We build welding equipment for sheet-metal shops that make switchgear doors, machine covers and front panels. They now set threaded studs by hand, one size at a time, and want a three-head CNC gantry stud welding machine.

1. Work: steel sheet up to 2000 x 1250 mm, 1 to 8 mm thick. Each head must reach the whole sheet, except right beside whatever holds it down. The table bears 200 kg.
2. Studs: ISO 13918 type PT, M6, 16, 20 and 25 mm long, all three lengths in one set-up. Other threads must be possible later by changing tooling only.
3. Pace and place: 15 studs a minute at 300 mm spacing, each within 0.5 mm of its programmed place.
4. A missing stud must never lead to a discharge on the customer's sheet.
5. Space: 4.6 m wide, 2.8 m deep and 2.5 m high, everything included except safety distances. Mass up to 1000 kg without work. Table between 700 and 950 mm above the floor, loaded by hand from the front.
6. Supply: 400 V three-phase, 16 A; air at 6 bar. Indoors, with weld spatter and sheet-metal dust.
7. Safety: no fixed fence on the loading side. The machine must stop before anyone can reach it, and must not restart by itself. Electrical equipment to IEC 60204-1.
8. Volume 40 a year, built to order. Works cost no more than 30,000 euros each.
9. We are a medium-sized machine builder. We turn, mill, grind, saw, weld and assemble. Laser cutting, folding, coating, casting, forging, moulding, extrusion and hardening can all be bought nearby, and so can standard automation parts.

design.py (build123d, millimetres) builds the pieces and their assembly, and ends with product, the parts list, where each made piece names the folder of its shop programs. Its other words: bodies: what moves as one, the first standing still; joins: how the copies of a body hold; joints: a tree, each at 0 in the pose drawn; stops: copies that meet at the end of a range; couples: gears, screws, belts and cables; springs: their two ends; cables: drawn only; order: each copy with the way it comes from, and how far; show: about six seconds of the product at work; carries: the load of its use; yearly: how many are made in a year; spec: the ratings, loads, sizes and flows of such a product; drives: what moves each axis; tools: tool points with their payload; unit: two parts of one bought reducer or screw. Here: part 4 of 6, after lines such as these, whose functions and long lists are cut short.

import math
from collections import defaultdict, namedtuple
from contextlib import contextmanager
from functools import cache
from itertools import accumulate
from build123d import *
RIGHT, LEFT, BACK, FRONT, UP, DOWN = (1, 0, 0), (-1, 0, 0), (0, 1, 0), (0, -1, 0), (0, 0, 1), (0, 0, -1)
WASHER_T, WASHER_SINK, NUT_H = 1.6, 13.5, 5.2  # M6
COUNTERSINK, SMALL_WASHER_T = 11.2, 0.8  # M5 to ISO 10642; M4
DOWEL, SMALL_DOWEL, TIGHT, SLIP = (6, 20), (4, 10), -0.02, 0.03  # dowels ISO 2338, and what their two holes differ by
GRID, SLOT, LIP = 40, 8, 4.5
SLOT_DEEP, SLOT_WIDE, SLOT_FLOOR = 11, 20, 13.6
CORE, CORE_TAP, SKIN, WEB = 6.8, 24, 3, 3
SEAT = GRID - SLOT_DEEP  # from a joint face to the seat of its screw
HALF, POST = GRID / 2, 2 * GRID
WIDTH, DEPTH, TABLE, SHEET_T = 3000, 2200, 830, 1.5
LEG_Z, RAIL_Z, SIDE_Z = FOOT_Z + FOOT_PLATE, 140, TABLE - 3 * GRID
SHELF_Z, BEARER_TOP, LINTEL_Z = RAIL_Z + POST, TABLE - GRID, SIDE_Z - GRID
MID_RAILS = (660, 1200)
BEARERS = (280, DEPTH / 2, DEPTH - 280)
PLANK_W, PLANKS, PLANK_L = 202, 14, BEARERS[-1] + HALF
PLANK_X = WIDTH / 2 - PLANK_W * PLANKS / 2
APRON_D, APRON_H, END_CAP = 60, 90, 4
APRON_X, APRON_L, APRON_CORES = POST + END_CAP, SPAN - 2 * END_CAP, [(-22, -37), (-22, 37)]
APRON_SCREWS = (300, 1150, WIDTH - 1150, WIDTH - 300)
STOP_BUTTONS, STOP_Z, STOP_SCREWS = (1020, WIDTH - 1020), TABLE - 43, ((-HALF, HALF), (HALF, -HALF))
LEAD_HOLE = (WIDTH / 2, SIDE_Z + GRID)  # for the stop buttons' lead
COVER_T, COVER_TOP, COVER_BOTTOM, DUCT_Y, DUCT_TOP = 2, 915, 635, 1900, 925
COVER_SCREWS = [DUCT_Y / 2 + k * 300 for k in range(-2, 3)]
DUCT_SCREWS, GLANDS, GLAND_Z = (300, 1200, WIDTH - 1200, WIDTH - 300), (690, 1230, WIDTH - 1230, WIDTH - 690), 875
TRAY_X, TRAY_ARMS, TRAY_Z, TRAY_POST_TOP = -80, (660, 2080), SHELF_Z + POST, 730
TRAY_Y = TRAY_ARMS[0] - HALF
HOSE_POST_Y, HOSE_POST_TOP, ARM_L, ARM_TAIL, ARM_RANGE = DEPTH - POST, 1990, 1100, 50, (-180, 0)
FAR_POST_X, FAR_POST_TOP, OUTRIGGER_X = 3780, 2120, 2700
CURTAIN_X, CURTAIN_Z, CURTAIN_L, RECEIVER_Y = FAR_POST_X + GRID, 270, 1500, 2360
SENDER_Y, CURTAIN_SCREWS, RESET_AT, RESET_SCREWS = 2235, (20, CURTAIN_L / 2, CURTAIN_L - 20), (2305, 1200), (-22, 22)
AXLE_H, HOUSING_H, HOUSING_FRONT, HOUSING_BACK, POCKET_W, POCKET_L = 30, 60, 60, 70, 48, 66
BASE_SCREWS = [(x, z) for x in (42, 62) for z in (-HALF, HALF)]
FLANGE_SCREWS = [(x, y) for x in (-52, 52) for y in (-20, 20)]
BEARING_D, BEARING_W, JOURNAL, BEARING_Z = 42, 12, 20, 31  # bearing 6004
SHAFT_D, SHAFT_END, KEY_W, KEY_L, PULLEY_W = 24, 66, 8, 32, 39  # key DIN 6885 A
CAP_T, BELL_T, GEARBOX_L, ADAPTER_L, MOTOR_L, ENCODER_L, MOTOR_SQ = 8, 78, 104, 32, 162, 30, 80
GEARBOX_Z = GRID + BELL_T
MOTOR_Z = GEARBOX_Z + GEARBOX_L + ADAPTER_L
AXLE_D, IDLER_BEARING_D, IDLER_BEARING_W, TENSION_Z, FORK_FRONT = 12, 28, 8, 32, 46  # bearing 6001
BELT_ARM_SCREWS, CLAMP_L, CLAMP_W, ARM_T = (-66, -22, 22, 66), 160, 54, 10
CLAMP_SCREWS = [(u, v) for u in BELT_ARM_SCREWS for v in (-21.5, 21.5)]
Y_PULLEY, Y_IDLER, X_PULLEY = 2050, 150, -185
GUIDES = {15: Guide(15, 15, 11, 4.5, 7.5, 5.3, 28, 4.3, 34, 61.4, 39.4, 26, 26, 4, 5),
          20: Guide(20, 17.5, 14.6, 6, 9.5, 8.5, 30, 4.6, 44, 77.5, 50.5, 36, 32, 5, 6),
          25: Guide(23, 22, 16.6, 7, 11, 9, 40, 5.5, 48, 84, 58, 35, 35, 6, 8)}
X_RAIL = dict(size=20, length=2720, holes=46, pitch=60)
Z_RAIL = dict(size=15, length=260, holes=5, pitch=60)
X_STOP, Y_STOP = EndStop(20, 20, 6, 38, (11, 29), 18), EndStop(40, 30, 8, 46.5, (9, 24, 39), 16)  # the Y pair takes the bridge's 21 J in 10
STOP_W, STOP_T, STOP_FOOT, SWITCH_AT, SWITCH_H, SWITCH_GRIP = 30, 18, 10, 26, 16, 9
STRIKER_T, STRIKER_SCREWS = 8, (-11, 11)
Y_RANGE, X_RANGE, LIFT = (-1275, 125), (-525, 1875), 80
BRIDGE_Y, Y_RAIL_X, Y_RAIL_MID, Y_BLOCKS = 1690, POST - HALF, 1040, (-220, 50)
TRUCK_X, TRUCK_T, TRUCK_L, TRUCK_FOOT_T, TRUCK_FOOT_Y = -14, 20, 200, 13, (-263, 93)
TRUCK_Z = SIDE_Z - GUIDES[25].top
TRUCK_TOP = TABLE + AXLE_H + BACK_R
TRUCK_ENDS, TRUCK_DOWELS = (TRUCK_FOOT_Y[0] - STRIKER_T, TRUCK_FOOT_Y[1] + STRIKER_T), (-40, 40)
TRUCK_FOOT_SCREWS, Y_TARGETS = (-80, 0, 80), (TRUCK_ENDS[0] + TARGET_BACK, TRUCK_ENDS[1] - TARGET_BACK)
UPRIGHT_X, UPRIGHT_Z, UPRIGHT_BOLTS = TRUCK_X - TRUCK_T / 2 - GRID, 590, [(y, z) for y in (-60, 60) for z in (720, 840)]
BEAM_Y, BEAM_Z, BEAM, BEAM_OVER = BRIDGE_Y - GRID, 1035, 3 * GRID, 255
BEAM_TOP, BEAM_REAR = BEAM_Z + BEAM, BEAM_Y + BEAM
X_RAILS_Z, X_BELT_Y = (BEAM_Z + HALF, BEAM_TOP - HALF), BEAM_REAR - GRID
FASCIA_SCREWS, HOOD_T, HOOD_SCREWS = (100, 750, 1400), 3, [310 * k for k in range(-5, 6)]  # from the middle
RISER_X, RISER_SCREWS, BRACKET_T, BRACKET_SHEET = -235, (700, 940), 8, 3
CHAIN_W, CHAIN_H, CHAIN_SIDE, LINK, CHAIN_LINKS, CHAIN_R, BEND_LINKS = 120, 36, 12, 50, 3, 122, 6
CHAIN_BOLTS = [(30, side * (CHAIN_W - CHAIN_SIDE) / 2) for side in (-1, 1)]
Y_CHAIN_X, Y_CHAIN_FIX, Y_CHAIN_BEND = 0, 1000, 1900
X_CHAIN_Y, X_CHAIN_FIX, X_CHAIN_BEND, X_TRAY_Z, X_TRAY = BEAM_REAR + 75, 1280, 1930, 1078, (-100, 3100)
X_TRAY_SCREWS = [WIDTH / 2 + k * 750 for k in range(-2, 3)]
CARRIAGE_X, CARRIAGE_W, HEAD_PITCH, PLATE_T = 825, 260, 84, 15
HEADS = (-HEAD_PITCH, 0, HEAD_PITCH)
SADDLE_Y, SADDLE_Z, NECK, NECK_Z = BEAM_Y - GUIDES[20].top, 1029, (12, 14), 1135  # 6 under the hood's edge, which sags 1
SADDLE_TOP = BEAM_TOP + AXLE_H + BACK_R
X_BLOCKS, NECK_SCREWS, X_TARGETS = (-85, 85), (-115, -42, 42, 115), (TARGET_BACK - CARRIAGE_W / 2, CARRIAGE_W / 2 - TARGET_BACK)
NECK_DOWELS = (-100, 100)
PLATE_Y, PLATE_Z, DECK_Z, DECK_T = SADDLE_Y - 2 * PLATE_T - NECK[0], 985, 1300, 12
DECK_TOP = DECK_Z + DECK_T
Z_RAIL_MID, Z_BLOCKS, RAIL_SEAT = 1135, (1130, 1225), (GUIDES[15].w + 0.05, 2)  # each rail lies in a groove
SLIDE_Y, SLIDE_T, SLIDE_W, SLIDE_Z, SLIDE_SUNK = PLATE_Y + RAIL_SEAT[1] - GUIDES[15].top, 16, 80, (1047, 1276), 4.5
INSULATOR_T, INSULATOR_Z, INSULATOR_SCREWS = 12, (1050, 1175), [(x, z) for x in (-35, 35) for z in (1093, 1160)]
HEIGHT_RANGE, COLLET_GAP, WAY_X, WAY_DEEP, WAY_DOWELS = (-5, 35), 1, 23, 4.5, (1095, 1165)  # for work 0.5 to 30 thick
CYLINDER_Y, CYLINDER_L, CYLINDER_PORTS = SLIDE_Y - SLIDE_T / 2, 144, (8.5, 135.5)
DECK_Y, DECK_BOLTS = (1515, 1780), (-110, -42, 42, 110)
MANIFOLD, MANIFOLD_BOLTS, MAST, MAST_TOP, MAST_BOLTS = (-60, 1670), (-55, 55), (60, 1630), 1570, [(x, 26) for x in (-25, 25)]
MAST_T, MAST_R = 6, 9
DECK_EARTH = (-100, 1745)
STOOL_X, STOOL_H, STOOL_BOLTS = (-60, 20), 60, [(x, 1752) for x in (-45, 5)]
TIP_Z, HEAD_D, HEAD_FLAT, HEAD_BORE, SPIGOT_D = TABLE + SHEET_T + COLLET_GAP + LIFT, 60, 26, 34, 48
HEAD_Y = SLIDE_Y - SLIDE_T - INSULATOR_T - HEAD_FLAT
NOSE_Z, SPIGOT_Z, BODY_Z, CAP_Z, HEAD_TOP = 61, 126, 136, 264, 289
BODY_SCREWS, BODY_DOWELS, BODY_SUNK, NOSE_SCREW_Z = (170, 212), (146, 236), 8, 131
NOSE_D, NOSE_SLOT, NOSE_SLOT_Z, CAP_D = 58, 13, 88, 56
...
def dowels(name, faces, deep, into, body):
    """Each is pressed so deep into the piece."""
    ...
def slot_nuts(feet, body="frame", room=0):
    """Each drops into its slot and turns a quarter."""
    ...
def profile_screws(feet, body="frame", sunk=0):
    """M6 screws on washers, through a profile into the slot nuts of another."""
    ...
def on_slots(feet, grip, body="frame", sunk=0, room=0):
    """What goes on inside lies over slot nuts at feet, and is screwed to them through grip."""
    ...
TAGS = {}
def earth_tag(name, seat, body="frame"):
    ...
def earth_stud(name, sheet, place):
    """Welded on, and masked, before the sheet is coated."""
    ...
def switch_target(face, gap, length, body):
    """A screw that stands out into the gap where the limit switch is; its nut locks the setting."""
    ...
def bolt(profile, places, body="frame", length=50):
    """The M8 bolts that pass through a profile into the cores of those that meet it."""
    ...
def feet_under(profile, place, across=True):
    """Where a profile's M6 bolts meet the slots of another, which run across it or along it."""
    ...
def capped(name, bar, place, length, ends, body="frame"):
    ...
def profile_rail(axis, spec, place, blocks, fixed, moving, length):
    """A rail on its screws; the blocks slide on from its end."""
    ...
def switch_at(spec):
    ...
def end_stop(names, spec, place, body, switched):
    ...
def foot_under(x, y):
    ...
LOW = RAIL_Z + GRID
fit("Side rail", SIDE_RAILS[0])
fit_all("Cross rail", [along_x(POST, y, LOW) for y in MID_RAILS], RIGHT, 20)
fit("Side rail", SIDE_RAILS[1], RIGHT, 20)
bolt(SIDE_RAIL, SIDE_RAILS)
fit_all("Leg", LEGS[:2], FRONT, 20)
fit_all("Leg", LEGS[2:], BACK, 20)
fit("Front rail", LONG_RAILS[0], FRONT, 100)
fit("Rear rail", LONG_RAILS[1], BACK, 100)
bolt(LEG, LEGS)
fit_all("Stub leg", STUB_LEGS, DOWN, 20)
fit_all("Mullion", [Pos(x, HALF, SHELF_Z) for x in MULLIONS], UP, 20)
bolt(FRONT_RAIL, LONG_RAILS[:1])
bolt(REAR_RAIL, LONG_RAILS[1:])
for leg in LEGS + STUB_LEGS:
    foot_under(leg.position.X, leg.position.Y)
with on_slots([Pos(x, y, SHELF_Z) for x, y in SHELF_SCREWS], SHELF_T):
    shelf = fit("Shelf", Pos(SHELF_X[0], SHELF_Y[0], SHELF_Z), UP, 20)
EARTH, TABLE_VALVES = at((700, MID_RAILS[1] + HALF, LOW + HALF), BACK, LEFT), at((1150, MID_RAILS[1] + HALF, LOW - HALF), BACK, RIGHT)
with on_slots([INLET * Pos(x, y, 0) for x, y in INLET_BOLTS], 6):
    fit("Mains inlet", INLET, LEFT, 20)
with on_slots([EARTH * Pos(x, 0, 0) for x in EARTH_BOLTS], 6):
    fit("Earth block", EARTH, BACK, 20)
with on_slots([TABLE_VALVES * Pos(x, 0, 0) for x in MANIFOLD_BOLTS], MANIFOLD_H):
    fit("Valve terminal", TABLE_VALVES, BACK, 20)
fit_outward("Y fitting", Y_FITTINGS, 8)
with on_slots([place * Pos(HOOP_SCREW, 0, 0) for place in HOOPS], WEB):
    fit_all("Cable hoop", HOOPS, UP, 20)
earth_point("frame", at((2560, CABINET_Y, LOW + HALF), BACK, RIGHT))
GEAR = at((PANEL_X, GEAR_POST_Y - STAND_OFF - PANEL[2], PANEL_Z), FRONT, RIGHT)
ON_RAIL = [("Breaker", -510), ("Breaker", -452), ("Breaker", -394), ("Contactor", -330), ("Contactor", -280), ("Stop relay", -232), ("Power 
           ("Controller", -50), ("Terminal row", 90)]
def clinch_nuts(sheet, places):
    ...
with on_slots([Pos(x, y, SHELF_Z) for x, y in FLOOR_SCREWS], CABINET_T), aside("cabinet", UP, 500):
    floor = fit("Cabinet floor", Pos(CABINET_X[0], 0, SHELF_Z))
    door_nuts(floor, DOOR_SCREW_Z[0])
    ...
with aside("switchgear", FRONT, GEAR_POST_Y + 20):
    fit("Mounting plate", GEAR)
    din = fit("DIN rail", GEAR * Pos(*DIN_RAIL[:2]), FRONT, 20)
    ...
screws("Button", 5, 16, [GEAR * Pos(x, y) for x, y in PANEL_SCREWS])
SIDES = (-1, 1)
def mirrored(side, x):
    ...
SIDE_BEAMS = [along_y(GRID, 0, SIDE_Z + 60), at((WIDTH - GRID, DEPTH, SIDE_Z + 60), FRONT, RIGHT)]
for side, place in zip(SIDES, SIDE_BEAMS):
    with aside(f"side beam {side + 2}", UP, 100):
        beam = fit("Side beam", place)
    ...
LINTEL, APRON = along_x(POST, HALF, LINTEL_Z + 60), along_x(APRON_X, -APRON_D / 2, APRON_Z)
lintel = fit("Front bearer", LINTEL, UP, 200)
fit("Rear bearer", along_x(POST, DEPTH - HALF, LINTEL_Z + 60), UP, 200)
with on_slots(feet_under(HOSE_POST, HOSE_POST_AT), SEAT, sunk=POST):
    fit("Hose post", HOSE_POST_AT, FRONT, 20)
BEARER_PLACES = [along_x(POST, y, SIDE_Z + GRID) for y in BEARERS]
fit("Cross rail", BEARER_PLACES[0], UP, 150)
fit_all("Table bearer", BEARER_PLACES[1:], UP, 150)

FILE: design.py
bolt(SIDE_BEAM, SIDE_BEAMS)
for y in BEARERS[1:]:
    with aside(f"centre leg at {y:.0f}", FRONT, 100):
        fit("Centre leg", Pos(WIDTH / 2, y - HALF, LEG_Z))
        foot_under(WIDTH / 2, y - HALF)
bolt(TABLE_BEARER, BEARER_PLACES[1:])
bolt(FRONT_BEARER, [LINTEL])
APRON_FEET = [at((x, 0, BEARER_TOP - HALF), BACK) for x in APRON_SCREWS]
with aside("apron", FRONT, 20):
    capped("Apron cap", fit("Apron", APRON), APRON, APRON_L, (0, 1))
    slot_nuts(APRON_FEET)
    for x in STOP_BUTTONS:
        place = at((x, -APRON_D, STOP_Z), FRONT)
        unit([("Stop collar", place, "frame"), ("Stop button", place * Pos(0, 0, COLLAR_T), "frame")], FRONT, 45)
        screws("Cap", 4, 16, [place * Pos(u, v, COLLAR_T - 5) for u, v in STOP_SCREWS], sunk=5)
profile_screws(APRON_FEET, sunk=SLOT_DEEP)
join(fit("Cable sleeve", at((LEAD_HOLE[0], GRID, LEAD_HOLE[1]), FRONT), BACK, 50), lintel, "press")

# Tray of the Y chain, service panel
for y in TRAY_ARMS:
    place = along_x(TRAY_X + HALF, y, SHELF_Z + GRID)
    with on_slots(feet_under(TRAY_ARM, place), SEAT, sunk=POST):
        fit("Tray arm", place, UP, 20)
with aside("tray rail", LEFT, 20):
    place = along_y(TRAY_X, TRAY_Y, SHELF_Z + GRID)
    capped("End cap 40 x 80", fit("Tray rail", place), place, TRAY_RAIL["length"], (0, 1))
    post = Pos(TRAY_X, DEPTH - HALF, TRAY_Z)
    capped("End cap 40", fit("Tray post", post, UP, 20), post, TRAY_POST["length"], (1,))
bolt(TRAY_RAIL, [place])
Y_CHAIN_ENDS = at((Y_CHAIN_X, Y_CHAIN_FIX, TRAY_Z + COVER_T), UP, BACK), at((Y_CHAIN_X, BRIDGE_Y - CHAIN_BOLTS[0][0], UPRIGHT_Z - BRACKET_T), DOWN, BACK)


def chain_end(place, grip, body, *run):
    unit([(name, place, body) for name in ("Chain end", *run)], heading(place), 20)
    screws("Button", 6, 16 if grip <= 3 else 20, [place * at((x, y, -grip), DOWN) for x, y in CHAIN_BOLTS], body)


with on_slots([at((TRAY_X, y, TRAY_Z), UP, BACK) for y in TRAY_SCREWS], COVER_T), aside("Y chain tray", UP, 50):
    fit("Y chain tray", Pos(TRAY_X - HALF, TRAY_Y, TRAY_Z))
    chain_end(Y_CHAIN_ENDS[0], COVER_T, "frame", "Y chain")
REGULATOR = at((REGULATOR_AT[0] - 10, DEPTH + COVER_T, REGULATOR_AT[1]), BACK, LEFT)
with on_slots([at((x, DEPTH, z), BACK, UP) for x, z in SERVICE_SCREWS], COVER_T), aside("service panel", BACK, 20):
    fit("Service panel", Pos(TRAY_X, DEPTH, TRAY_Z))
    fit("Air regulator", REGULATOR, BACK, 20)
    screws("Button", 6, 12, [REGULATOR * at((x, 0, -COVER_T), DOWN) for x in REGULATOR_BOLTS])
    fit("Desk socket", at((DESK_SOCKET[0], DEPTH + COVER_T, DESK_SOCKET[1]), BACK), BACK, 15)
    fit("Gland nut", at((DESK_SOCKET[0], DEPTH, DESK_SOCKET[1]), FRONT), FRONT, 15)


# Belt drives
def base_feet(place):
    return [place * at((x, -AXLE_H, z), BACK, RIGHT) for x, z in BASE_SCREWS]


def drive_head(name, place, shaft, closed, fixed, turning, way, turn=Pos()):
    """Housing, shaft, pulley and bearings, with a cap on each closed side; turn points the shaft's long end the other way."""
    out = heading(place * turn)
    with on_slots(base_feet(place), HOUSING_H - 8, fixed, 8), aside(name, way, 40):
        fit("Drive housing", place, body=fixed)
        pulley = fit("Drive pulley", place, heading(place, BACK), 70, turning)
        with aside(name + " shaft", out, 160):
            axle = fit(shaft, place * turn, body=turning)
            join(fit("Key", place, heading(place, BACK), 10, turning), axle, "press")
        join(pulley, axle, "press")
        for side in (place, place * TURNED_OVER):
            seat = side * Pos(0, 0, BEARING_Z)
            fit("Pulley spacer", side * Pos(0, 0, PULLEY_W / 2 + 0.02), heading(side), 55, turning)
            inner, _ = unit([("Shaft bearing inner", seat, turning), ("Shaft bearing outer", seat, fixed)], heading(side), 45)
            join(inner, axle, "press")
        for side in closed:
            with aside(f"bearing cap {len(PLACES['Bearing cap']) + 1}", heading(side), 40):
                cap = fit("Bearing cap", side * Pos(0, 0, GRID), body=fixed)
                join(fit("Wave spring", side * Pos(0, 0, BEARING_Z + BEARING_W), -heading(side), 10, fixed), cap, "clamp")
            screws("Cap", 6, 20, [side * Pos(x, y, GRID + CAP_T) for x, y in FLANGE_SCREWS], fixed)
    return axle


def pinch(name, place, body):
    size, hubs = PINCHES[name]
    screws("Cap", size, 12, [place * at((PINCH_R, PINCH_SEAT, z), BACK) for z in hubs], body, GRID, locked=True)


def gear_motor(axis, place, axle, fixed):
    """Bell, coupling, gearbox and servo on the +z side of a drive head."""
    turning, rotor = f"{axis} shaft", f"{axis} rotor"
    out, gear, motor = heading(place), place * Pos(0, 0, GEARBOX_Z), place * Pos(0, 0, MOTOR_Z)
    with aside(f"{axis} gearbox", out, 40):
        *_, output, hub = unit([("Gearbox housing", gear, fixed), ("Gearbox adapter", gear * Pos(0, 0, GEARBOX_L), fixed), ("Gearbox output", gear, turning),
                                ("Gearbox input", gear, rotor)])
        coupling = fit("Coupling", place * Pos(0, 0, COUPLING_Z), -out, 40, turning)
        pinch("Coupling", place * Pos(0, 0, COUPLING_Z), turning)
        pinch("Gearbox input", gear, rotor)
        fit("Bell housing", place * Pos(0, 0, GRID), -out, BELL_T + 4, fixed)
        screws("Cap", 6, 70, [place * at((x, y, GRID + BELL_SUNK), DOWN) for x, y in GEARBOX_SCREWS], fixed, BELL_SUNK)
    screws("Cap", 6, 70, [place * Pos(x, y, GEARBOX_Z - BELL_SUNK) for x, y in FLANGE_SCREWS], fixed, BELL_SUNK)
    *_, spindle = unit([("Motor case", motor, fixed), (f"{axis} encoder", motor * Pos(0, 0, MOTOR_L), fixed), ("Motor rotor", motor, rotor)], out, 40)
    screws("Cap", 5, 16, [motor * Pos(x, y, MOTOR_FLANGE) for x, y in MOTOR_SCREWS], fixed)
    for a, b in ((coupling, output), (coupling, axle), (hub, spindle)):
        join(a, b, "clamp")


def idler(name, place, fixed):
    with on_slots(base_feet(place), HOUSING_H - 8, fixed, 8), aside(name + " fork", UP, 40):
        fit("Idler fork", place, body=fixed)
        with aside(name, UP, 70):
            pulley = fit("Idler pulley", place, body=name)
            for side in (place, place * TURNED_OVER):
                seat = side * Pos(0, 0, PULLEY_W / 2 - IDLER_BEARING_W)
                join(unit([("Idler bearing inner", seat, fixed), ("Idler bearing outer", seat, name)], heading(side), 12)[1], pulley, "press")
        fit_all("Idler spacer", [side * Pos(0, 0, PULLEY_W / 2 + 0.02) for side in (place, place * TURNED_OVER)], UP, 50, fixed)
        fit("Idler pin", place, heading(place), POST + 5, fixed)
        screws("Cap", 5, 80, [place * at((HOUSING_BACK, 0, z), RIGHT) for z in (-TENSION_Z, TENSION_Z)], fixed, locked=True)


def belt_clamp(arm, place, reach, body):
    fit("Belt clamp", place, heading(place, BACK), 60, body)
    fit(arm, place, UP, 20, body)
    screws("Cap", 6, 20, [place * Pos(x, y, ARM_T) for x, y in CLAMP_SCREWS + [(x, -reach) for x in BELT_ARM_SCREWS]], body)


Y_LINES = [at((mirrored(side, GRID), Y_PULLEY, TABLE + AXLE_H), RIGHT, BACK) for side in SIDES]
Y_MOTOR = Y_LINES[0] * TURNED_OVER
left_axle = drive_head("left drive head", Y_LINES[0], "Through shaft", [Y_LINES[0]], "frame", "Y shaft", UP)
LINE = along_x(LINE_SHAFT_X, Y_PULLEY, TABLE + AXLE_H)
line_shaft = fit("Line shaft", LINE, RIGHT, 25, "Y shaft")

right_axle = drive_head("right drive head", Y_LINES[1], "Pulley shaft", [Y_LINES[1], Y_LINES[1] * TURNED_OVER], "frame", "Y shaft", RIGHT, TURNED_OVER)
pinch("Line shaft", LINE, "Y shaft")
join(line_shaft, left_axle, "clamp")
join(line_shaft, right_axle, "clamp")
gear_motor("Y", Y_MOTOR, left_axle, "frame")
for side, name in zip(SIDES, ("left idler", "right idler")):
    idler(name, at((mirrored(side, GRID), Y_IDLER, TABLE + AXLE_H), LEFT, FRONT), "frame")
for line in Y_LINES:
    fit("Y belt", line, in_place="threaded")

# Trucks, covers and table
for side in SIDES:
    x, turn = mirrored(side, Y_RAIL_X), TURNED_OVER if side > 0 else Pos()
    with aside(f"truck {side + 2}", DOWN, 250):
        plate, place = fit("Truck plate", Pos(mirrored(side, TRUCK_X), BRIDGE_Y, TRUCK_Z), body="bridge"), Pos(x, BRIDGE_Y, TRUCK_Z - TRUCK_FOOT_T / 2) * turn
        dowels("Dowel", [at((mirrored(side, TRUCK_X), BRIDGE_Y + y, TRUCK_Z), DOWN) for y in TRUCK_DOWELS], DOWEL[1] / 2, plate, "bridge")
        fit("Truck foot", place, DOWN, 20, "bridge")
        fit_outward("Striker", [place * seat for seat in STRIKER_SEATS], 10, "bridge")
        screws("Countersunk", 5, 20, [place * seat * Pos(u, 0, STRIKER_T) for seat in STRIKER_SEATS for u in STRIKER_SCREWS], "bridge", locked=True)
        screws("Cap", 8, 25, [at((mirrored(side, TRUCK_X), BRIDGE_Y + y, TRUCK_Z - TRUCK_FOOT_T), DOWN) for y in TRUCK_FOOT_SCREWS], "bridge")
        for y in Y_TARGETS if side < 0 else ():
            switch_target(Pos(HALF, BRIDGE_Y + y, TRUCK_Z), GUIDES[25].top, 25, "bridge")
    screws("Cap", 6, 20, [at((x + v, BRIDGE_Y + y + u, TRUCK_Z - TRUCK_FOOT_T), DOWN) for y in Y_BLOCKS for u, v in block_screws(25)], "bridge")
    belt_clamp("Y belt arm", at((mirrored(side, GRID), BRIDGE_Y, TRUCK_TOP), UP, (0, side, 0)), Y_REACH, "bridge")
    turn = Rot(0, 0, 90 + 90 * side)
    with aside(f"upper side cover {side + 2}", UP, 130):
        cover = fit("Upper side cover", Pos(mirrored(side, POST), DUCT_Y / 2, TABLE) * turn)
        clinch_nuts(cover, [at((mirrored(side, POST + COVER_T), y, TABLE - HALF), (-side, 0, 0)) for y in COVER_SCREWS])
    screws("Cap", 5, 35, [at((mirrored(side, POST - SEAT), y, TABLE - HALF), (side, 0, 0)) for y in COVER_SCREWS], sunk=POST - SEAT)
    with on_slots([at((mirrored(side, POST + 30), y, SIDE_Z), DOWN) for y in BEARERS], COVER_T, room=100):
        fit("Lower side cover", Pos(mirrored(side, POST), DEPTH / 2, SIDE_Z) * turn, DOWN, 80)
PLANK_PLACES = [along_y(PLANK_X + (k + 0.5) * PLANK_W, 0, TABLE - HALF) for k in range(PLANKS)]
with on_slots([place * seat * Pos(0, 0, -WEB) * Rot(0, 0, 90) for place in PLANK_PLACES for seat in PLANK_SEATS], WEB, sunk=GRID):
    planks = [fit("Table plank", place, UP, 50) for place in PLANK_PLACES]
with on_slots([at((x, DEPTH, BEARER_TOP - HALF), BACK) for x in DUCT_SCREWS], COVER_T), aside("rear duct", path=[[0, 0, 180], [0, -300, 0]]):
    fit("Rear duct", Pos(WIDTH / 2, DUCT_Y, TABLE))
    fit_all("Gland", [at((x, DUCT_Y, GLAND_Z), FRONT) for x in GLANDS], FRONT, 15)
    fit_all("Gland nut", [at((x, DUCT_Y + COVER_T, GLAND_Z), BACK) for x in GLANDS], BACK, 15)

# Bridge
UPRIGHTS = [Pos(mirrored(side, UPRIGHT_X), BRIDGE_Y, UPRIGHT_Z) * Rot(0, 0, 90 + 90 * side) for side in SIDES]
for side, place in zip(SIDES, UPRIGHTS):
    fit("Upright", place, (side, 0, 0), 20, "bridge")
bolt(UPRIGHT, UPRIGHTS, "bridge", 45)
with aside("chain bracket", DOWN, 20):
    fit("Chain bracket", UPRIGHTS[0], body="bridge")
    chain_end(Y_CHAIN_ENDS[1], BRACKET_T, "bridge")
screws("Cap", 8, 25, [UPRIGHTS[0] * at((x, y, -BRACKET_T), DOWN) for x, y in BRACKET_SCREWS], "bridge")
with on_slots([at((UPRIGHT_X - HALF, BRIDGE_Y + side * POST, z), (0, side, 0), UP) for side in SIDES for z in RISER_SCREWS], COVER_T, "bridge"):
    fit("Cable riser", UPRIGHTS[0] * Pos(-GRID, 0, 0), LEFT, 50, "bridge")
BEAM_AT = along_x(-BEAM_OVER, BEAM_Y + BEAM / 2, BEAM_Z + BEAM / 2)
X_STOPS = [(CARRIAGE_X + X_RANGE[k] + side * (CARRIAGE_W / 2 + X_STOP.overrun + X_STOP.buffer_l), (-side, 0, 0)) for k, side in enumerate(SIDES)]
with aside("beam", UP, 40):
    beam = fit("Bridge beam", BEAM_AT, body="bridge")
    for z in X_RAILS_Z:
        guide = at((WIDTH / 2, BEAM_Y, z), FRONT, RIGHT)
        fit("X nut strip", guide, LEFT, BRIDGE_BEAM["length"], "bridge")
        profile_rail("X", X_RAIL, guide, [CARRIAGE_X + x - WIDTH / 2 for x in X_BLOCKS], "bridge", "carriage", 16)
    for x, way in X_STOPS:
        end_stop(("Stop block", "Buffer"), X_STOP, at((x, BEAM_Y, BEAM_Z + BEAM / 2), FRONT, way), "bridge", True)
    capped("End cap 120", beam, BEAM_AT, BRIDGE_BEAM["length"], (0, 1), "bridge")
bolt(BRIDGE_BEAM, [BEAM_AT], "bridge")
END_COVER = at((END_COVER_W / 2 - BEAM_OVER, BEAM_Y, BEAM_Z + BEAM / 2), FRONT)
with on_slots([END_COVER * Pos(0, GRID)], COVER_T, "bridge"), on_slots([END_COVER * Pos(0, -GRID)], COVER_T + SERRATED_T + TAG_T, "bridge"):
    fit("Beam end cover", END_COVER, FRONT, 20, "bridge")
    earth_tag("bridge", END_COVER * Pos(0, -GRID, COVER_T) * Rot(0, 0, -90), "bridge")  # the cover is masked here
X_LINE = at((X_PULLEY, X_BELT_Y, BEAM_TOP + AXLE_H), BACK, LEFT)
axle = drive_head("X drive head", X_LINE, "Pulley shaft", [X_LINE * TURNED_OVER], "bridge", "X shaft", UP)
gear_motor("X", X_LINE, axle, "bridge")
idler("X idler", at((WIDTH - X_PULLEY, X_BELT_Y, BEAM_TOP + AXLE_H), FRONT, RIGHT), "bridge")
fit("X belt", X_LINE, body="bridge", in_place="threaded")
CAR = Pos(CARRIAGE_X, 0, 0)
with aside("saddle", FRONT, 20):
    saddle = fit("Saddle", CAR * Pos(0, SADDLE_Y, NECK_Z), body="carriage")
    dowels("Dowel", [CAR * at((x, PLATE_Y + PLATE_T, NECK_Z), FRONT) for x in NECK_DOWELS], DOWEL[1] / 2, saddle, "carriage")
    for x in X_TARGETS:
        switch_target(CAR * at((x, SADDLE_Y, BEAM_Z + BEAM / 2), BACK), GUIDES[20].top, 16, "carriage")
screws("Cap", 5, 12, [CAR * at((x, SADDLE_Y - PLATE_T + 8.5, z), FRONT) for x, z in SADDLE_SCREWS], "carriage", 8.5)
belt_clamp("X belt arm", CAR * Pos(0, X_BELT_Y, SADDLE_TOP), X_REACH, "carriage")
with on_slots([at((WIDTH / 2 + x, BEAM_REAR, X_RAILS_Z[1]), BACK) for x in HOOD_SCREWS], HOOD_T, "bridge"):
    fit("Upper fascia", Pos(WIDTH / 2, BEAM_REAR, BEAM_TOP), UP, 105, "bridge")
for side, name in zip(SIDES, ("Left lower fascia", "Right lower fascia")):
    with on_slots([at((WIDTH / 2 + side * x, BEAM_REAR, X_RAILS_Z[0]), BACK) for x in FASCIA_SCREWS], COVER_T, "bridge"):
        fit(name, Pos(WIDTH / 2, BEAM_REAR, BEAM_Z), body="bridge", path=[[0, 0, -42], [0, -250, 0]])
X_CHAIN_ENDS = Pos(X_CHAIN_FIX, X_CHAIN_Y, X_TRAY_Z + COVER_T), CAR * Pos(STOOL_X[0], X_CHAIN_Y, DECK_TOP + STOOL_H)
with on_slots([at((x, BEAM_REAR, BEAM_Z + BEAM / 2), BACK) for x in X_TRAY_SCREWS], COVER_T, "bridge", room=150):
    fit("X chain tray", Pos(WIDTH / 2, BEAM_REAR, X_TRAY_Z), BACK, 20, "bridge")
chain_end(X_CHAIN_ENDS[0], COVER_T, "bridge", "X chain")

# Carriage
LIFTS = list(enumerate(HEADS, 1))
fit("Head plate", CAR * Pos(0, PLATE_Y, PLATE_Z), FRONT, 20, "carriage")
screws("Cap", 6, 20, [CAR * at((x, PLATE_Y + 7, NECK_Z), FRONT) for x in NECK_SCREWS], "carriage", 7)
fit("Deck", CAR * Pos(0, PLATE_Y, DECK_Z), UP, 20, "carriage")
screws("Cap", 6, 25, [CAR * Pos(x, PLATE_Y + PLATE_T / 2, DECK_TOP) for x in DECK_BOLTS], "carriage")
VALVES_AT, MAST_AT = CAR * Pos(*MANIFOLD, DECK_TOP), CAR * Pos(*MAST, DECK_TOP)
fit("Valve terminal", VALVES_AT, UP, 20, "carriage")
screws("Cap", 6, 20, [VALVES_AT * Pos(x, 0, MANIFOLD_H) for x in MANIFOLD_BOLTS], "carriage")
with aside("chain stool", UP, 20):
    fit("Chain stool", CAR * Pos(0, DECK_Y[1], DECK_TOP), body="carriage")
    chain_end(X_CHAIN_ENDS[1], BRACKET_SHEET, "carriage")
screws("Button", 6, 12, [CAR * Pos(x, y, DECK_TOP + BRACKET_SHEET) for x, y in STOOL_BOLTS], "carriage")
earth_tag("carriage", CAR * at((*DECK_EARTH, DECK_TOP), UP, LEFT), "carriage")
screws("Cap", 6, 12, [TAGS["carriage"] * Pos(0, 0, TAG_T)], "carriage")
REED_Z = (CYLINDER_CAP + 14, CYLINDER_L - CYLINDER_CAP - 14)


def lift(k, x):
    slide, cylinder = f"slide {k}", CAR * Pos(x, CYLINDER_Y, DECK_TOP)
    with aside(f"cylinder {k}", UP, 60):
        barrel, _ = unit([("Lift cylinder", cylinder, "carriage"), ("Lift rod", cylinder, slide)])
        for name, z, way in zip(("Holding valve", "Flow control"), CYLINDER_PORTS, (LEFT, RIGHT)):
            fit(name, cylinder * at((0, CYLINDER_D / 2, z), BACK, way), BACK, 10, "carriage")
        for switch in fit_all("Reed switch", [cylinder * Pos(0, 0, z) for z in REED_Z], FRONT, 20, "carriage"):
            join(switch, barrel, "clamp")
    fit("Nose nut", cylinder * Pos(0, 0, -DECK_T - 8), DOWN, 45, "carriage")
    fit("Rod nut", CAR * Pos(x, CYLINDER_Y, SLIDE_Z[1]), DOWN, 25, slide)
    profile_rail("Z", Z_RAIL, CAR * at((x, PLATE_Y + RAIL_SEAT[1], Z_RAIL_MID), FRONT, UP), [z - Z_RAIL_MID for z in Z_BLOCKS], "carriage", slide, 16)
    with aside(slide, path=[[0, 0, -16], [0, -60, 0]]):
        plate = fit("Slide", CAR * Pos(x, SLIDE_Y, SLIDE_Z[0]), body=slide)
        dowels("Dowel", [CAR * at((x + WAY_X, SLIDE_Y - SLIDE_T, z), FRONT) for z in WAY_DOWELS], SLIDE_T, plate, slide)
    screws("Cap", 4, 16, [CAR * at((x + u, SLIDE_Y - SLIDE_T + SLIDE_SUNK, z), FRONT) for u, z in SLIDE_SCREWS], slide, SLIDE_SUNK, locked=True)


FEED_SIDE = Rot(0, 0, FEED_TURN)


def head(k, x):
    slide, shell, plunger, pin, place = f"slide {k}", f"head {k}", f"plunger {k}", f"pin {k}", CAR * Pos(x, HEAD_Y, TIP_Z)
    channel = place * FEED_SIDE * CHANNEL
    with aside(shell, FRONT, 60):
        body = fit("Head body", place, body=shell)
        dowels("Small dowel", [place * at((0, HEAD_FLAT, z), BACK) for z in BODY_DOWELS], SMALL_DOWEL[1] / 2, body, shell)
        join(fit("Guide bush", place * Pos(0, 0, SPIGOT_Z), DOWN, BUSH_L + 2, shell), body, "press")
        fit("Plunger", place, UP, 180, plunger)
        fit("Plunger spring", place * Pos(0, 0, COLLAR_Z + COLLAR_H), UP, 160, shell)
        fit("Spring bush", place * Pos(0, 0, UPPER_BUSH_Z), UP, 95, shell)
        fit("Head cap", place, UP, 65, shell)
        fit("Cap set screw", place * at((0, -HEAD_D / 2, CAP_LOCK_Z), FRONT), FRONT, 14, shell)
        with aside(f"loading piston {k}", DOWN, PISTON_TOP - PLUNGER_Z + 5):
            fit("Loading piston", place, body=pin)
            fit("O-ring", place * Pos(0, 0, SEAL_Z), UP, 12, pin)
            fit("Loading pin", place, DOWN, 20, pin)
            fit("Pin set screw", place * at((0, -4 - PIN_NECK[0] / 2, DETENT_Z), FRONT), FRONT, 7, pin)
        fit("Return spring", place * Pos(0, 0, PISTON_Z), DOWN, CROWN_Z, plunger)
        fit("Feed piece", place * FEED_SIDE, DOWN, PISTON_Z, plunger)
        with aside(f"collet {k}", DOWN, COLLET_L):
            collet = fit("Collet", place, body=plunger)
            join(fit("Garter spring", place * Pos(0, 0, GARTER_Z + GARTER_W / 2), body=plunger, in_place="opened"), collet, "clamp")
            fit("Thin length ring", place * Pos(0, 0, COLLET_FLANGE[2]), UP, 15, plunger)
            fit("Thick length ring", place * Pos(0, 0, NUT_SEAT), DOWN, COLLET_L, plunger)
        fit("Collet nut", place, DOWN, NECK_FOOT, plunger)
        tube = fit_outward("Feed tube", [channel * Pos(0, 0, FEED_TUBE[0])], 18, plunger)[0]
        fit_outward("Tube set screw", [channel * at((0, -6 - TUBE_OUT / 2, TUBE_SCREW), FRONT)], 8, plunger)
        fit("Head nose", place * FEED_SIDE, DOWN, 140, shell)
        screws("Button", 4, 10, [place * at((side * NOSE_D / 2, 0, NOSE_SCREW_Z), (side, 0, 0)) for side in SIDES], shell)
        fit("Lug nut", place * Pos(0, 0, TERMINAL_Z), UP, 25, plunger)
        lug = fit("Weld lug", place * Pos(0, 0, LUG_Z), UP, 20, plunger)
        fit("Lug nut", place * Pos(0, 0, LUG_Z + LUG_T), UP, 20, plunger)
        join(fit("Terminal boot", place * Pos(0, 0, LUG_Z), UP, 32, plunger), lug, "press")
        fit("Pin throttle", place * Pos(0, 0, PLUNGER_TOP), UP, 24, plunger)
        join(fit("Stud", place, DOWN, STUD_L, plunger), collet, "press")  # the four sprung fingers grip it all round
        fit("Insulator", CAR * Pos(x, SLIDE_Y - SLIDE_T, INSULATOR_Z[0]), BACK, 20, shell)
        seats = [place * at((0, HEAD_FLAT + INSULATOR_T - BODY_SUNK, z), BACK) for z in BODY_SCREWS]
        fit_outward("Washer", seats, BODY_SUNK + 2, shell)
        screws("Button", 6, 12, [seat * Pos(0, 0, WASHER_T) for seat in seats], shell, BODY_SUNK)
    seats = [CAR * at((x + u, HEAD_Y + HEAD_FLAT, z), FRONT) for u, z in INSULATOR_SCREWS]
    fit_outward("Small washer", seats, 2, slide)
    screws("Cap", 4, 25, [seat * Pos(0, 0, SMALL_WASHER_T) for seat in seats], slide)
    return tube, channel * Pos(0, 0, FEED_TUBE[1])


for k, x in LIFTS:
    lift(k, x)
FEED_TUBES = [head(k, x) for k, x in LIFTS]
for k, (tube, mouth) in enumerate(FEED_TUBES, 1):
    join(fit("Tube reducer", mouth, heading(mouth), REDUCER[2] + 2, f"plunger {k}"), tube, "snap")
fit("Hose mast", MAST_AT, UP, 20, "carriage")
screws("Button", 6, 16, [MAST_AT * Pos(x, y, MAST_T) for x, y in MAST_BOLTS], "carriage")
fit_all("Mast grommet", [CAR * at((MAST[0] + x, HEAD_Y, MAST_TOP), DOWN) for x in MAST_HOSES], UP, 12, "carriage")

# Hose arm, far post and light curtain
PIVOT = Pos(WIDTH / 2, HOSE_POST_Y, HOSE_POST_TOP + POST_CAP_T)
ARM_Z, ARM_GUIDES, POST_GUIDE_Z = PIVOT.position.Z + PIVOT_COLLAR + PIVOT_BUSH[3], (1680, 2480, 1600), 1760
GUIDE_PLACES = [at((ARM_GUIDES[0], HOSE_POST_Y, ARM_Z + GRID), UP, RIGHT), at((ARM_GUIDES[1], HOSE_POST_Y, ARM_Z + GRID), UP, LEFT),
                at((ARM_GUIDES[2], HOSE_POST_Y, ARM_Z), DOWN, RIGHT), at((WIDTH / 2 - GRID, HOSE_POST_Y - HALF, POST_GUIDE_Z), LEFT, DOWN)]


def hose_guide(place, body):
    with on_slots([place * Pos(EYE_FOOT, 0, 0)], STOP_FOOT, body):
        fit("Hose guide", place, heading(place), 20, body)


cap = fit("Post cap", PIVOT * Pos(0, 0, -POST_CAP_T), UP, 20)
screws("Cap", 8, 30, [PIVOT * Pos(x, y, -9) for x, y in cores(2, 2)], sunk=9)
fit("Pivot pin", PIVOT, UP, 25)
for piece in fit_all("Stop pin", [PIVOT * Pos(x, y, -POST_CAP_T) for x, y in ARM_STOPS], UP, 25):
    join(piece, cap, "press")
with aside("hose arm", UP, 60):
    place = along_x(WIDTH / 2 - ARM_TAIL, HOSE_POST_Y, ARM_Z + HALF)
    arm = fit("Hose arm", place, body="hose arm")
    for z, way in ((ARM_Z, DOWN), (ARM_Z + GRID, UP)):
        join(fit("Pivot bush", at((WIDTH / 2, HOSE_POST_Y, z), way), way, 20, "hose arm"), arm, "press")
    join(fit("Tail pin", at((WIDTH / 2 - DOWEL_R, HOSE_POST_Y, ARM_Z - PIVOT_COLLAR - 0.5), UP), DOWN, 35, "hose arm"), arm, "press")
    capped("End cap 40", arm, place, ARM_L, (0, 1), "hose arm")
    for place in GUIDE_PLACES[:3]:
        hose_guide(place, "hose arm")
fit("Pivot washer", PIVOT * Pos(0, 0, PIVOT_TOP), UP, 10)
screws("Cap", 8, 16, [PIVOT * Pos(0, 0, PIVOT_TOP + PIVOT_WASHER_T)], locked=True)
hose_guide(GUIDE_PLACES[3], "frame")
ARCH_Z = ARM_Z + GRID + EYE_Z
ARCH = [(ARM_GUIDES[0] + 50, ARCH_Z), (1850, 2225), (2010, 2262), (2210, 2262), (2350, 2205), (ARM_GUIDES[1] - 50, ARCH_Z), (ARM_GUIDES[1] + 110, ARCH_Z),
        (2590, 1800), (2430, 1550)]  # x and z of the feed hoses over the arm
for a, b in ([Vector(x, HOSE_POST_Y, z) for x, z in ARCH[k:k + 2]] for k in (0, 2, 7)):
    fit("Hose tie", at((a + b) / 2, b - a, BACK), body="hose arm", in_place="tied")
place = along_x(OUTRIGGER_X, DEPTH + HALF, LOW)
feet = feet_under(OUTRIGGER, place, across=False)
with on_slots(feet[:4], SEAT, sunk=SLOT_DEEP):
    capped("End cap 40 x 80", fit("Outrigger", place, BACK, 20), place, OUTRIGGER["length"], (0, 1))
RECEIVER, SENDER = at((CURTAIN_X, RECEIVER_Y, CURTAIN_Z), UP, BACK), at((CURTAIN_X + BRACKET_SHEET, SENDER_Y, CURTAIN_Z), UP, FRONT)
RESET = along_x(CURTAIN_X + BRACKET_SHEET, *RESET_AT)  # outside the curtain
with aside("far post", FRONT, 20):
    place = Pos(FAR_POST_X, DEPTH - GRID, LEG_Z)
    capped("End cap 80", fit("Far post", place), place, FAR_POST["length"], (1,))
    foot_under(FAR_POST_X, DEPTH - GRID)
    slot_nuts([foot * Rot(0, 0, 90) for foot in feet[4:]])
    with on_slots([at((CURTAIN_X, y, CURTAIN_Z + z), RIGHT, UP) for y in POST_SLOTS for z in CURTAIN_SCREWS], BRACKET_SHEET), aside("light curtain", RIGHT, 20):
        fit("Curtain bracket", along_x(CURTAIN_X, DEPTH - GRID, CURTAIN_Z))
        for name, place in (("Light curtain", RECEIVER), ("Curtain sender", SENDER)):
            fit(name, place, heading(place, BACK), 20)
            screws("Button", 6, 12, [place * at((0, -BRACKET_SHEET, z), FRONT) for z in CURTAIN_SCREWS])
        unit([("Reset box", RESET, "frame"), ("Reset button", RESET * Pos(0, 0, RESET_BOX[2]), "frame")], RIGHT, 20)
        screws("Cap", 6, 12, [RESET * at((0, v, -BRACKET_SHEET), DOWN) for v in RESET_SCREWS])
profile_screws(feet[4:], sunk=SLOT_DEEP)

# Cabinet front, welding units, feeders, work and clamps
DOORS = [at((sum(bay) / 2, DOOR_Y, DOOR_Z), FRONT) for bay in BAYS]
MAIN_SWITCH, METER = (DOORS[0] * Pos(0, z - DOOR_Z) for z in (SWITCH_Z, METER_Z))
with aside("switch panel", FRONT, 80):
    earth_stud("switch panel", fit("Switch panel", DOORS[0]), at((sum(BAYS[0]) / 2, DOOR_Y, 520), BACK, UP))
    fit("Switch body", MAIN_SWITCH, BACK, 12)
    fit("Switch plate", MAIN_SWITCH * Pos(0, 0, CABINET_T), FRONT, 12)
    screws("Cap", 4, 12, [MAIN_SWITCH * Pos(x, 0, CABINET_T + 1.5) for x in spaced(2, SWITCH_PITCH)], sunk=4.5)
    fit("Switch handle", MAIN_SWITCH * Pos(0, 0, CABINET_T + 6), FRONT, 12)
    fit("Meter", METER * Pos(0, 0, CABINET_T), FRONT, 60)
    screws("Cap", 3, 6, [METER * at((x, y, 0), DOWN) for x, y in METER_SCREWS])
with aside("door", FRONT, 20):
    earth_stud("door", fit("Cabinet door", DOORS[1]), at((1400, DOOR_Y, 560), BACK, RIGHT))
screws("Button", 5, 10, [at((x, DOOR_Y - CABINET_T, z), FRONT) for bay in DOOR_SCREWS for x in bay for z in DOOR_SCREW_Z])
WELDER_PLACES = [Pos(x, WELDER_Y, SHELF_Z + SHELF_T) for x in WELDERS]
FEEDER_PLACES = [at((x, FEEDER_Y, SHELF_Z + FEEDER_PLATE[2] + MOUNT_H), UP, LEFT) for x in FEEDERS]
WELDER_PLUGS = [at((x, BEZEL + WELDER_WALL - SOCKET_L, SOCKET_Z), FRONT) for x in SOCKETS]
WELDER_PARTS = [("Welder chassis", Pos()), ("Welder case", Pos()), ("Welder handle", Pos(0, 170, WELDER[2])), ("Welder knob", at((62, BEZEL, 182), FRONT)),
                ("Welder display", at((-48, BEZEL, 182), FRONT)), ("Capacitor bank", Pos(0, 130, WELDER_FEET + 3)),
                ("Charging transformer", Pos(0, 320, WELDER_FEET + 3)), *[("Welder plug", place) for place in WELDER_PLUGS]]
for place in WELDER_PLACES:
    join(unit([(name, place * inner, "frame") for name, inner in WELDER_PARTS], FRONT, 600)[0], shelf, "rests")
for k, place in enumerate(FEEDER_PLACES, 1):
    under = place * Pos(0, 0, -MOUNT_H - FEEDER_PLATE[2])
    seats = [under * at((x, y, 0), DOWN) for x, y in FEEDER_BOLTS]
    with on_slots([under * Pos(x, y, 0) for x, y in FEEDER_PLATE_BOLTS], FEEDER_PLATE[2]), aside(f"feeder {k}", path=[[0, 0, 20], [0, 320, 0]]):
        unit([("Feeder base", place, "frame"), ("Feeder bowl", place, "frame")])
        for x, y in FEEDER_BOLTS:
            unit([(name, place * Pos(x, y, -MOUNT_H), "frame") for name in ("Mount upper plate", "Mount rubber", "Mount lower plate")], DOWN, 20)
        fit("Feeder plate", under, DOWN, 20)
        fit_outward("Serrated washer", seats, 12)
        fit_outward("Nut M6", [seat * Pos(0, 0, SERRATED_T) for seat in seats], 12)
for k, y in SHEET_STOPS:
    place = at((TABLE_SLOTS[k], y, TABLE), UP, BACK)
    with on_slots([place], SHEET_STOP_H):
        fit("Sheet stop", place, UP, 20)
sheet = fit("Work sheet", Pos(0, 0, TABLE), FRONT, SHEET[1][1] + 100)
UNDER_SHEET = planks[1:9]
for plank in UNDER_SHEET:
    join(sheet, plank, "rests")
CLAMP_PLACES = [Pos(TABLE_SLOTS[k], y, TABLE) * Rot(0, 0, turn) for k, y, turn in CLAMPS]
for k, place in enumerate(CLAMP_PLACES, 1):
    feet = [place * Pos(0, y, 0) * Rot(0, 0, 90) for y in CLAMP_BOLTS]
    with on_slots(feet, CLAMP_BASE_T + WASHER_T):
        with aside(f"clamp {k}", UP, 20):
            fit("Clamp base", place)
            unit([("Clamp cylinder", place, "frame"), ("Clamp rod", place, f"clamp {k}")], UP, 20)
            screws("Countersunk", 5, 20, [place * at((x, y, 0), DOWN) for x, y in CYLINDER_SCREWS], locked=True)
        fit_outward("Washer", [foot * Pos(0, 0, CLAMP_BASE_T) for foot in feet], 40)
    fit("Earth jaw", place * Pos(0, 0, ROD_TOP), UP, 50, f"clamp {k}")
    fit("Earth lug", place * Pos(0, 0, ROD_TOP + JAW_T), UP, 20, f"clamp {k}")
    screws("Cap", 6, 25, [place * Pos(0, 0, ROD_TOP + JAW_T + LUG_T)], f"clamp {k}")


# ---------------------------------------------------------------- cables and hoses

CABLES, RUBBER, SIGNAL, PALE, BLACK, GREEN = [], "black rubber", "dark grey rubber", "#ececea plastic", "black plastic", "#9ccb3b plastic"


def on(body, *points):
    return [(body, Vector(p)) for p in points]


def lead(d, finish, way, bend=5):
    """A cable along straight runs; each corner is rounded to bend diameters, or as far as the runs allow."""
    runs = [b - a for (_, a), (_, b) in zip(way, way[1:])]
    through = [(*way[0], runs[0])]
    for k, ((body, corner), before, after) in enumerate(zip(way[1:], runs, runs[1:]), 1):
        room = min(before.length * (0.95 if k == 1 else 0.49), after.length * (0.95 if k == len(runs) - 1 else 0.49))
        back = min(bend * d * math.tan(math.radians(before.get_angle(after)) / 2), room)
        through += [(body, corner, before)] if back < 1 else [(body, corner - before.normalized() * back, before),
                                                              (body, corner + after.normalized() * back, after)]
    through.append((*way[-1], runs[-1]))
    CABLES.append({"d": d, "finish": finish, "through": [[body, [round(c, 1) for c in p], xyz(run.normalized())] for body, p, run in through]})


def y_chain(v, w=0):
    """The lane v to the right of the chain's middle and w toward the inside of its bend, from the links at one end to those at the other."""
    low, high, links = TRAY_Z + COVER_T + CHAIN_H / 2 + w, UPRIGHT_Z - BRACKET_T - CHAIN_H / 2 - w, CHAIN_LINKS * LINK
    return (chain_bend(lambda along, z: (Y_CHAIN_X + v, along, z), "frame", Y_CHAIN_FIX + links, Y_CHAIN_BEND, low, CHAIN_R - w)
            + on("bridge", (Y_CHAIN_X + v, Y_CHAIN_ENDS[1].position.Y + links, high)))

def x_chain(v, w=0):
    low, high, links = X_TRAY_Z + COVER_T + CHAIN_H / 2 + w, DECK_TOP + STOOL_H + CHAIN_H / 2 - w, CHAIN_LINKS * LINK
    return (chain_bend(lambda along, z: (along, X_CHAIN_Y + v, z), "bridge", X_CHAIN_FIX + links, X_CHAIN_BEND, low, CHAIN_R - w)
            + on("carriage", *[(X_CHAIN_ENDS[1].position.X + links + u, X_CHAIN_Y + v, high) for u in (60, 0)]))


def chain_bend(place, body, start, bend, low, r):
    corner = r / math.cos(math.pi / 8)
    return on(body, place(start, low), *[place(bend + corner * math.sin(a), low + r - corner * math.cos(a)) for k in range(4)
                                         for a in [(k + 0.5) * math.pi / 4]])


for chain in (y_chain, x_chain):
    for v, w in [(side * (CHAIN_W - CHAIN_SIDE) / 2, w) for side in SIDES for w in spaced(CHAIN_H // CHAIN_SIDE, CHAIN_SIDE)]:
        (body, before), *rest = chain(v, w)[3:]
        lead(CHAIN_SIDE, BLACK, on(body, (before + rest[0][1]) / 2) + rest, CHAIN_R / CHAIN_SIDE)
FREE_GRIPS = list(PORT_GRIPS)
SHELF_TOP, TRUNK_Y, TRUNK_Z, LOOM_Y = SHELF_Z + SHELF_T, MID_RAILS[1], SHELF_Z + 42, 130


def gear(x, y, z):
    return point(GEAR, (x, y, z))


def on_rail(k, depth, off=0):
    """A terminal of the k-th unit on the DIN rail, at the height of the rail."""
    return gear(ON_RAIL[k][1] + off, DIN_RAIL[1], depth)


def from_cabinet(d, terminal, to_x):
    """From a terminal, out through the next free grip of that diameter, and along the middle rail as far as to_x."""
    _, u, v = FREE_GRIPS.pop([size for size, _, _ in FREE_GRIPS].index(d))
    x, z, y = CABINET_PORT[0] + u, CABINET_PORT[1] + v, LOOM_Y + u
    rise = [terminal, *[(terminal.X, y, terminal.Z)] * (abs(terminal.Z - TRUNK_Z - v) > 70), (terminal.X, y, TRUNK_Z + v)]
    return on("frame", *rise, (x, y, TRUNK_Z + v), (x, 560, z), (x, 800, z), (x, TRUNK_Y + u, TRUNK_Z + v), (to_x, TRUNK_Y + u, TRUNK_Z + v))


def into_bridge(lane):
    """From under the tray, through the Y chain and up the riser to its opening."""
    v = CHAIN_LANES[lane]
    chain, z = y_chain(v), SHELF_Z + 22
    high, x = chain[-1][1].Z, UPRIGHT_X + BRACKET_WINDOW[0] - v
    return (on("frame", (Y_CHAIN_X + v, 750 + v, z), (Y_CHAIN_X + v, 850, z), (Y_CHAIN_X + v, 960, chain[0][1].Z)) + chain[1:]
            + on("bridge", (Y_CHAIN_X + v, 1545 - v, high), (x, 1545 - v, high - 30), (x, BRIDGE_Y, high - 30), (x, BRIDGE_Y, 990), (x, X_CHAIN_Y + v, 990)))


def into_carriage(lane):
    """From the riser's opening, along the tray and through the X chain."""
    v = CHAIN_LANES[lane]
    chain = x_chain(v)
    return (on("bridge", (UPRIGHT_X + BRACKET_WINDOW[0] - v, X_CHAIN_Y + v, chain[0][1].Z)) + chain[1:]
            + on("carriage", (CHAIN_MOUTH - v, X_CHAIN_Y + v, chain[-1][1].Z)))


def to_tray(lane, terminal):
    v = CHAIN_LANES[lane]
    return from_cabinet(CHAIN_LINES[lane][0], terminal, 300 - v) + on("frame", (300 - v, 750 + v, SHELF_Z + 22)) + into_bridge(lane)


def drive_plug(k, n):
    return gear(DRIVES_AT[k] - 12, 50 * (n - 1), 172)


def valve(k, y, z):
    return point(VALVES_AT, (spaced(VALVES, VALVE_PITCH)[k], y, z))


BREAKERS, CONTACTORS, RELAY, SUPPLY, CONTROL, ROW = (0, 1, 2), (3, 4), on_rail(5, 115), on_rail(6, 120), 7, 8
BOARD_OUT, BOARD_IN = ([gear(BOARD_AT[0] + u, BOARD_AT[1] + v, BOARD_LIFT + 12) for u in BOARD_BANKS] for v in (-30, 30))
BOARD_24V = gear(BOARD_AT[0] + BOARD_SUPPLY[0], BOARD_AT[1] + BOARD_SUPPLY[1], BOARD_LIFT + 12)
MOTOR_LANES, PE_LANES, AIR_LANE, CARRIAGE_LANE, SWITCH_LANES, CHAIN_MOUTH = (3, 8), (4, 5), 6, 7, (9, 10), CARRIAGE_X - 200

# Servos
for n, (d, z) in enumerate(zip((9, 7), PLUGS)):
    plug_y, plug_x = (point(line, (0, -MOTOR_SQ / 2 - 12, MOTOR_Z + z)) for line in (Y_MOTOR, X_LINE))
    lead(d, RUBBER, from_cabinet(d, drive_plug(0, n), 330 + 20 * n)
         + on("frame", (330 + 20 * n, 1750, TRUNK_Z), (250 + 20 * n, 2050, 400), (200 + 20 * n, 2105, 605 + 12 * n), (-30, 2105, 605 + 12 * n),
              (-40, 2095, 770 - 10 * n), (plug_y.X, Y_PULLEY, 770 - 10 * n), plug_y))
    lead(d, RUBBER, to_tray(MOTOR_LANES[n], drive_plug(1, n))
         + on("bridge", (X_PULLEY, X_CHAIN_Y + 30, 1095 - 10 * n), (X_PULLEY, plug_x.Y, 1095 - 10 * n), plug_x))

# Carriage: valve and sensor lead, air; X limit switches
lead(8, SIGNAL, to_tray(CARRIAGE_LANE, on_rail(ROW, 50, -30)) + into_carriage(CARRIAGE_LANE)
     + on("carriage", (CHAIN_MOUTH, MANIFOLD[1] + 22, DECK_TOP + 53), valve(0, 22, 53) + Vector(-7.5, 0, 0)))
AIR = point(TABLE_VALVES, (-VALVES * VALVE_PITCH / 2, 0, 28))
lead(8, PALE, on("frame", AIR, (AIR.X - 150, AIR.Y + 60, AIR.Z), (420, AIR.Y + 60, AIR.Z), (318, AIR.Y + 60, TRUNK_Z + 50), (318, 1000, TRUNK_Z + 50),
                 (318, 768, SHELF_Z + 29)) + into_bridge(AIR_LANE) + into_carriage(AIR_LANE)
     + on("carriage", (CHAIN_MOUTH, MANIFOLD[1] - 15, DECK_TOP + 30), valve(0, -15, 30) + Vector(-7.5, 0, 0)))
OUTLET = point(REGULATOR, (AIR_MODULE_X + AIR_MODULE / 2, 0, 30))
lead(12, "grey rubber", on("frame", OUTLET, (-240, OUTLET.Y, OUTLET.Z - 10), (-240, OUTLET.Y, 120), (60, OUTLET.Y + 10, 110), (300, 2000, 120),
                           (AIR.X + 250, AIR.Y + 230, 120), (AIR.X + 250, AIR.Y, AIR.Z), (AIR.X + VALVES * VALVE_PITCH, AIR.Y, AIR.Z)), 16)
for k, (x, (way, _, _)) in enumerate(X_STOPS):
    riser, y, z, edge = to_tray(SWITCH_LANES[k], on_rail(CONTROL, 75, 30 + 15 * k)), BEAM_Y - 13, BEAM_Z + 50, X_CHAIN_Y + 66
    to_end = (riser[:-1] + on("bridge", (riser[-2][1].X, y - 10, 1015), (riser[-2][1].X, y, z - 13)) if k == 0 else
              riser + on("bridge", (-150, edge, X_TRAY_Z + 5), (WIDTH + 150, edge, X_TRAY_Z + 5), (WIDTH + 200, edge, 1020), (WIDTH + 200, y, 1020),
                         (WIDTH + 200, y, z - 13)))
    lead(4, SIGNAL, to_end + on("bridge", (x + 3 * way, y, z - 13), (x + 30 * way, y, z), (x + (switch_at(X_STOP) - 12) * way, y, z)))
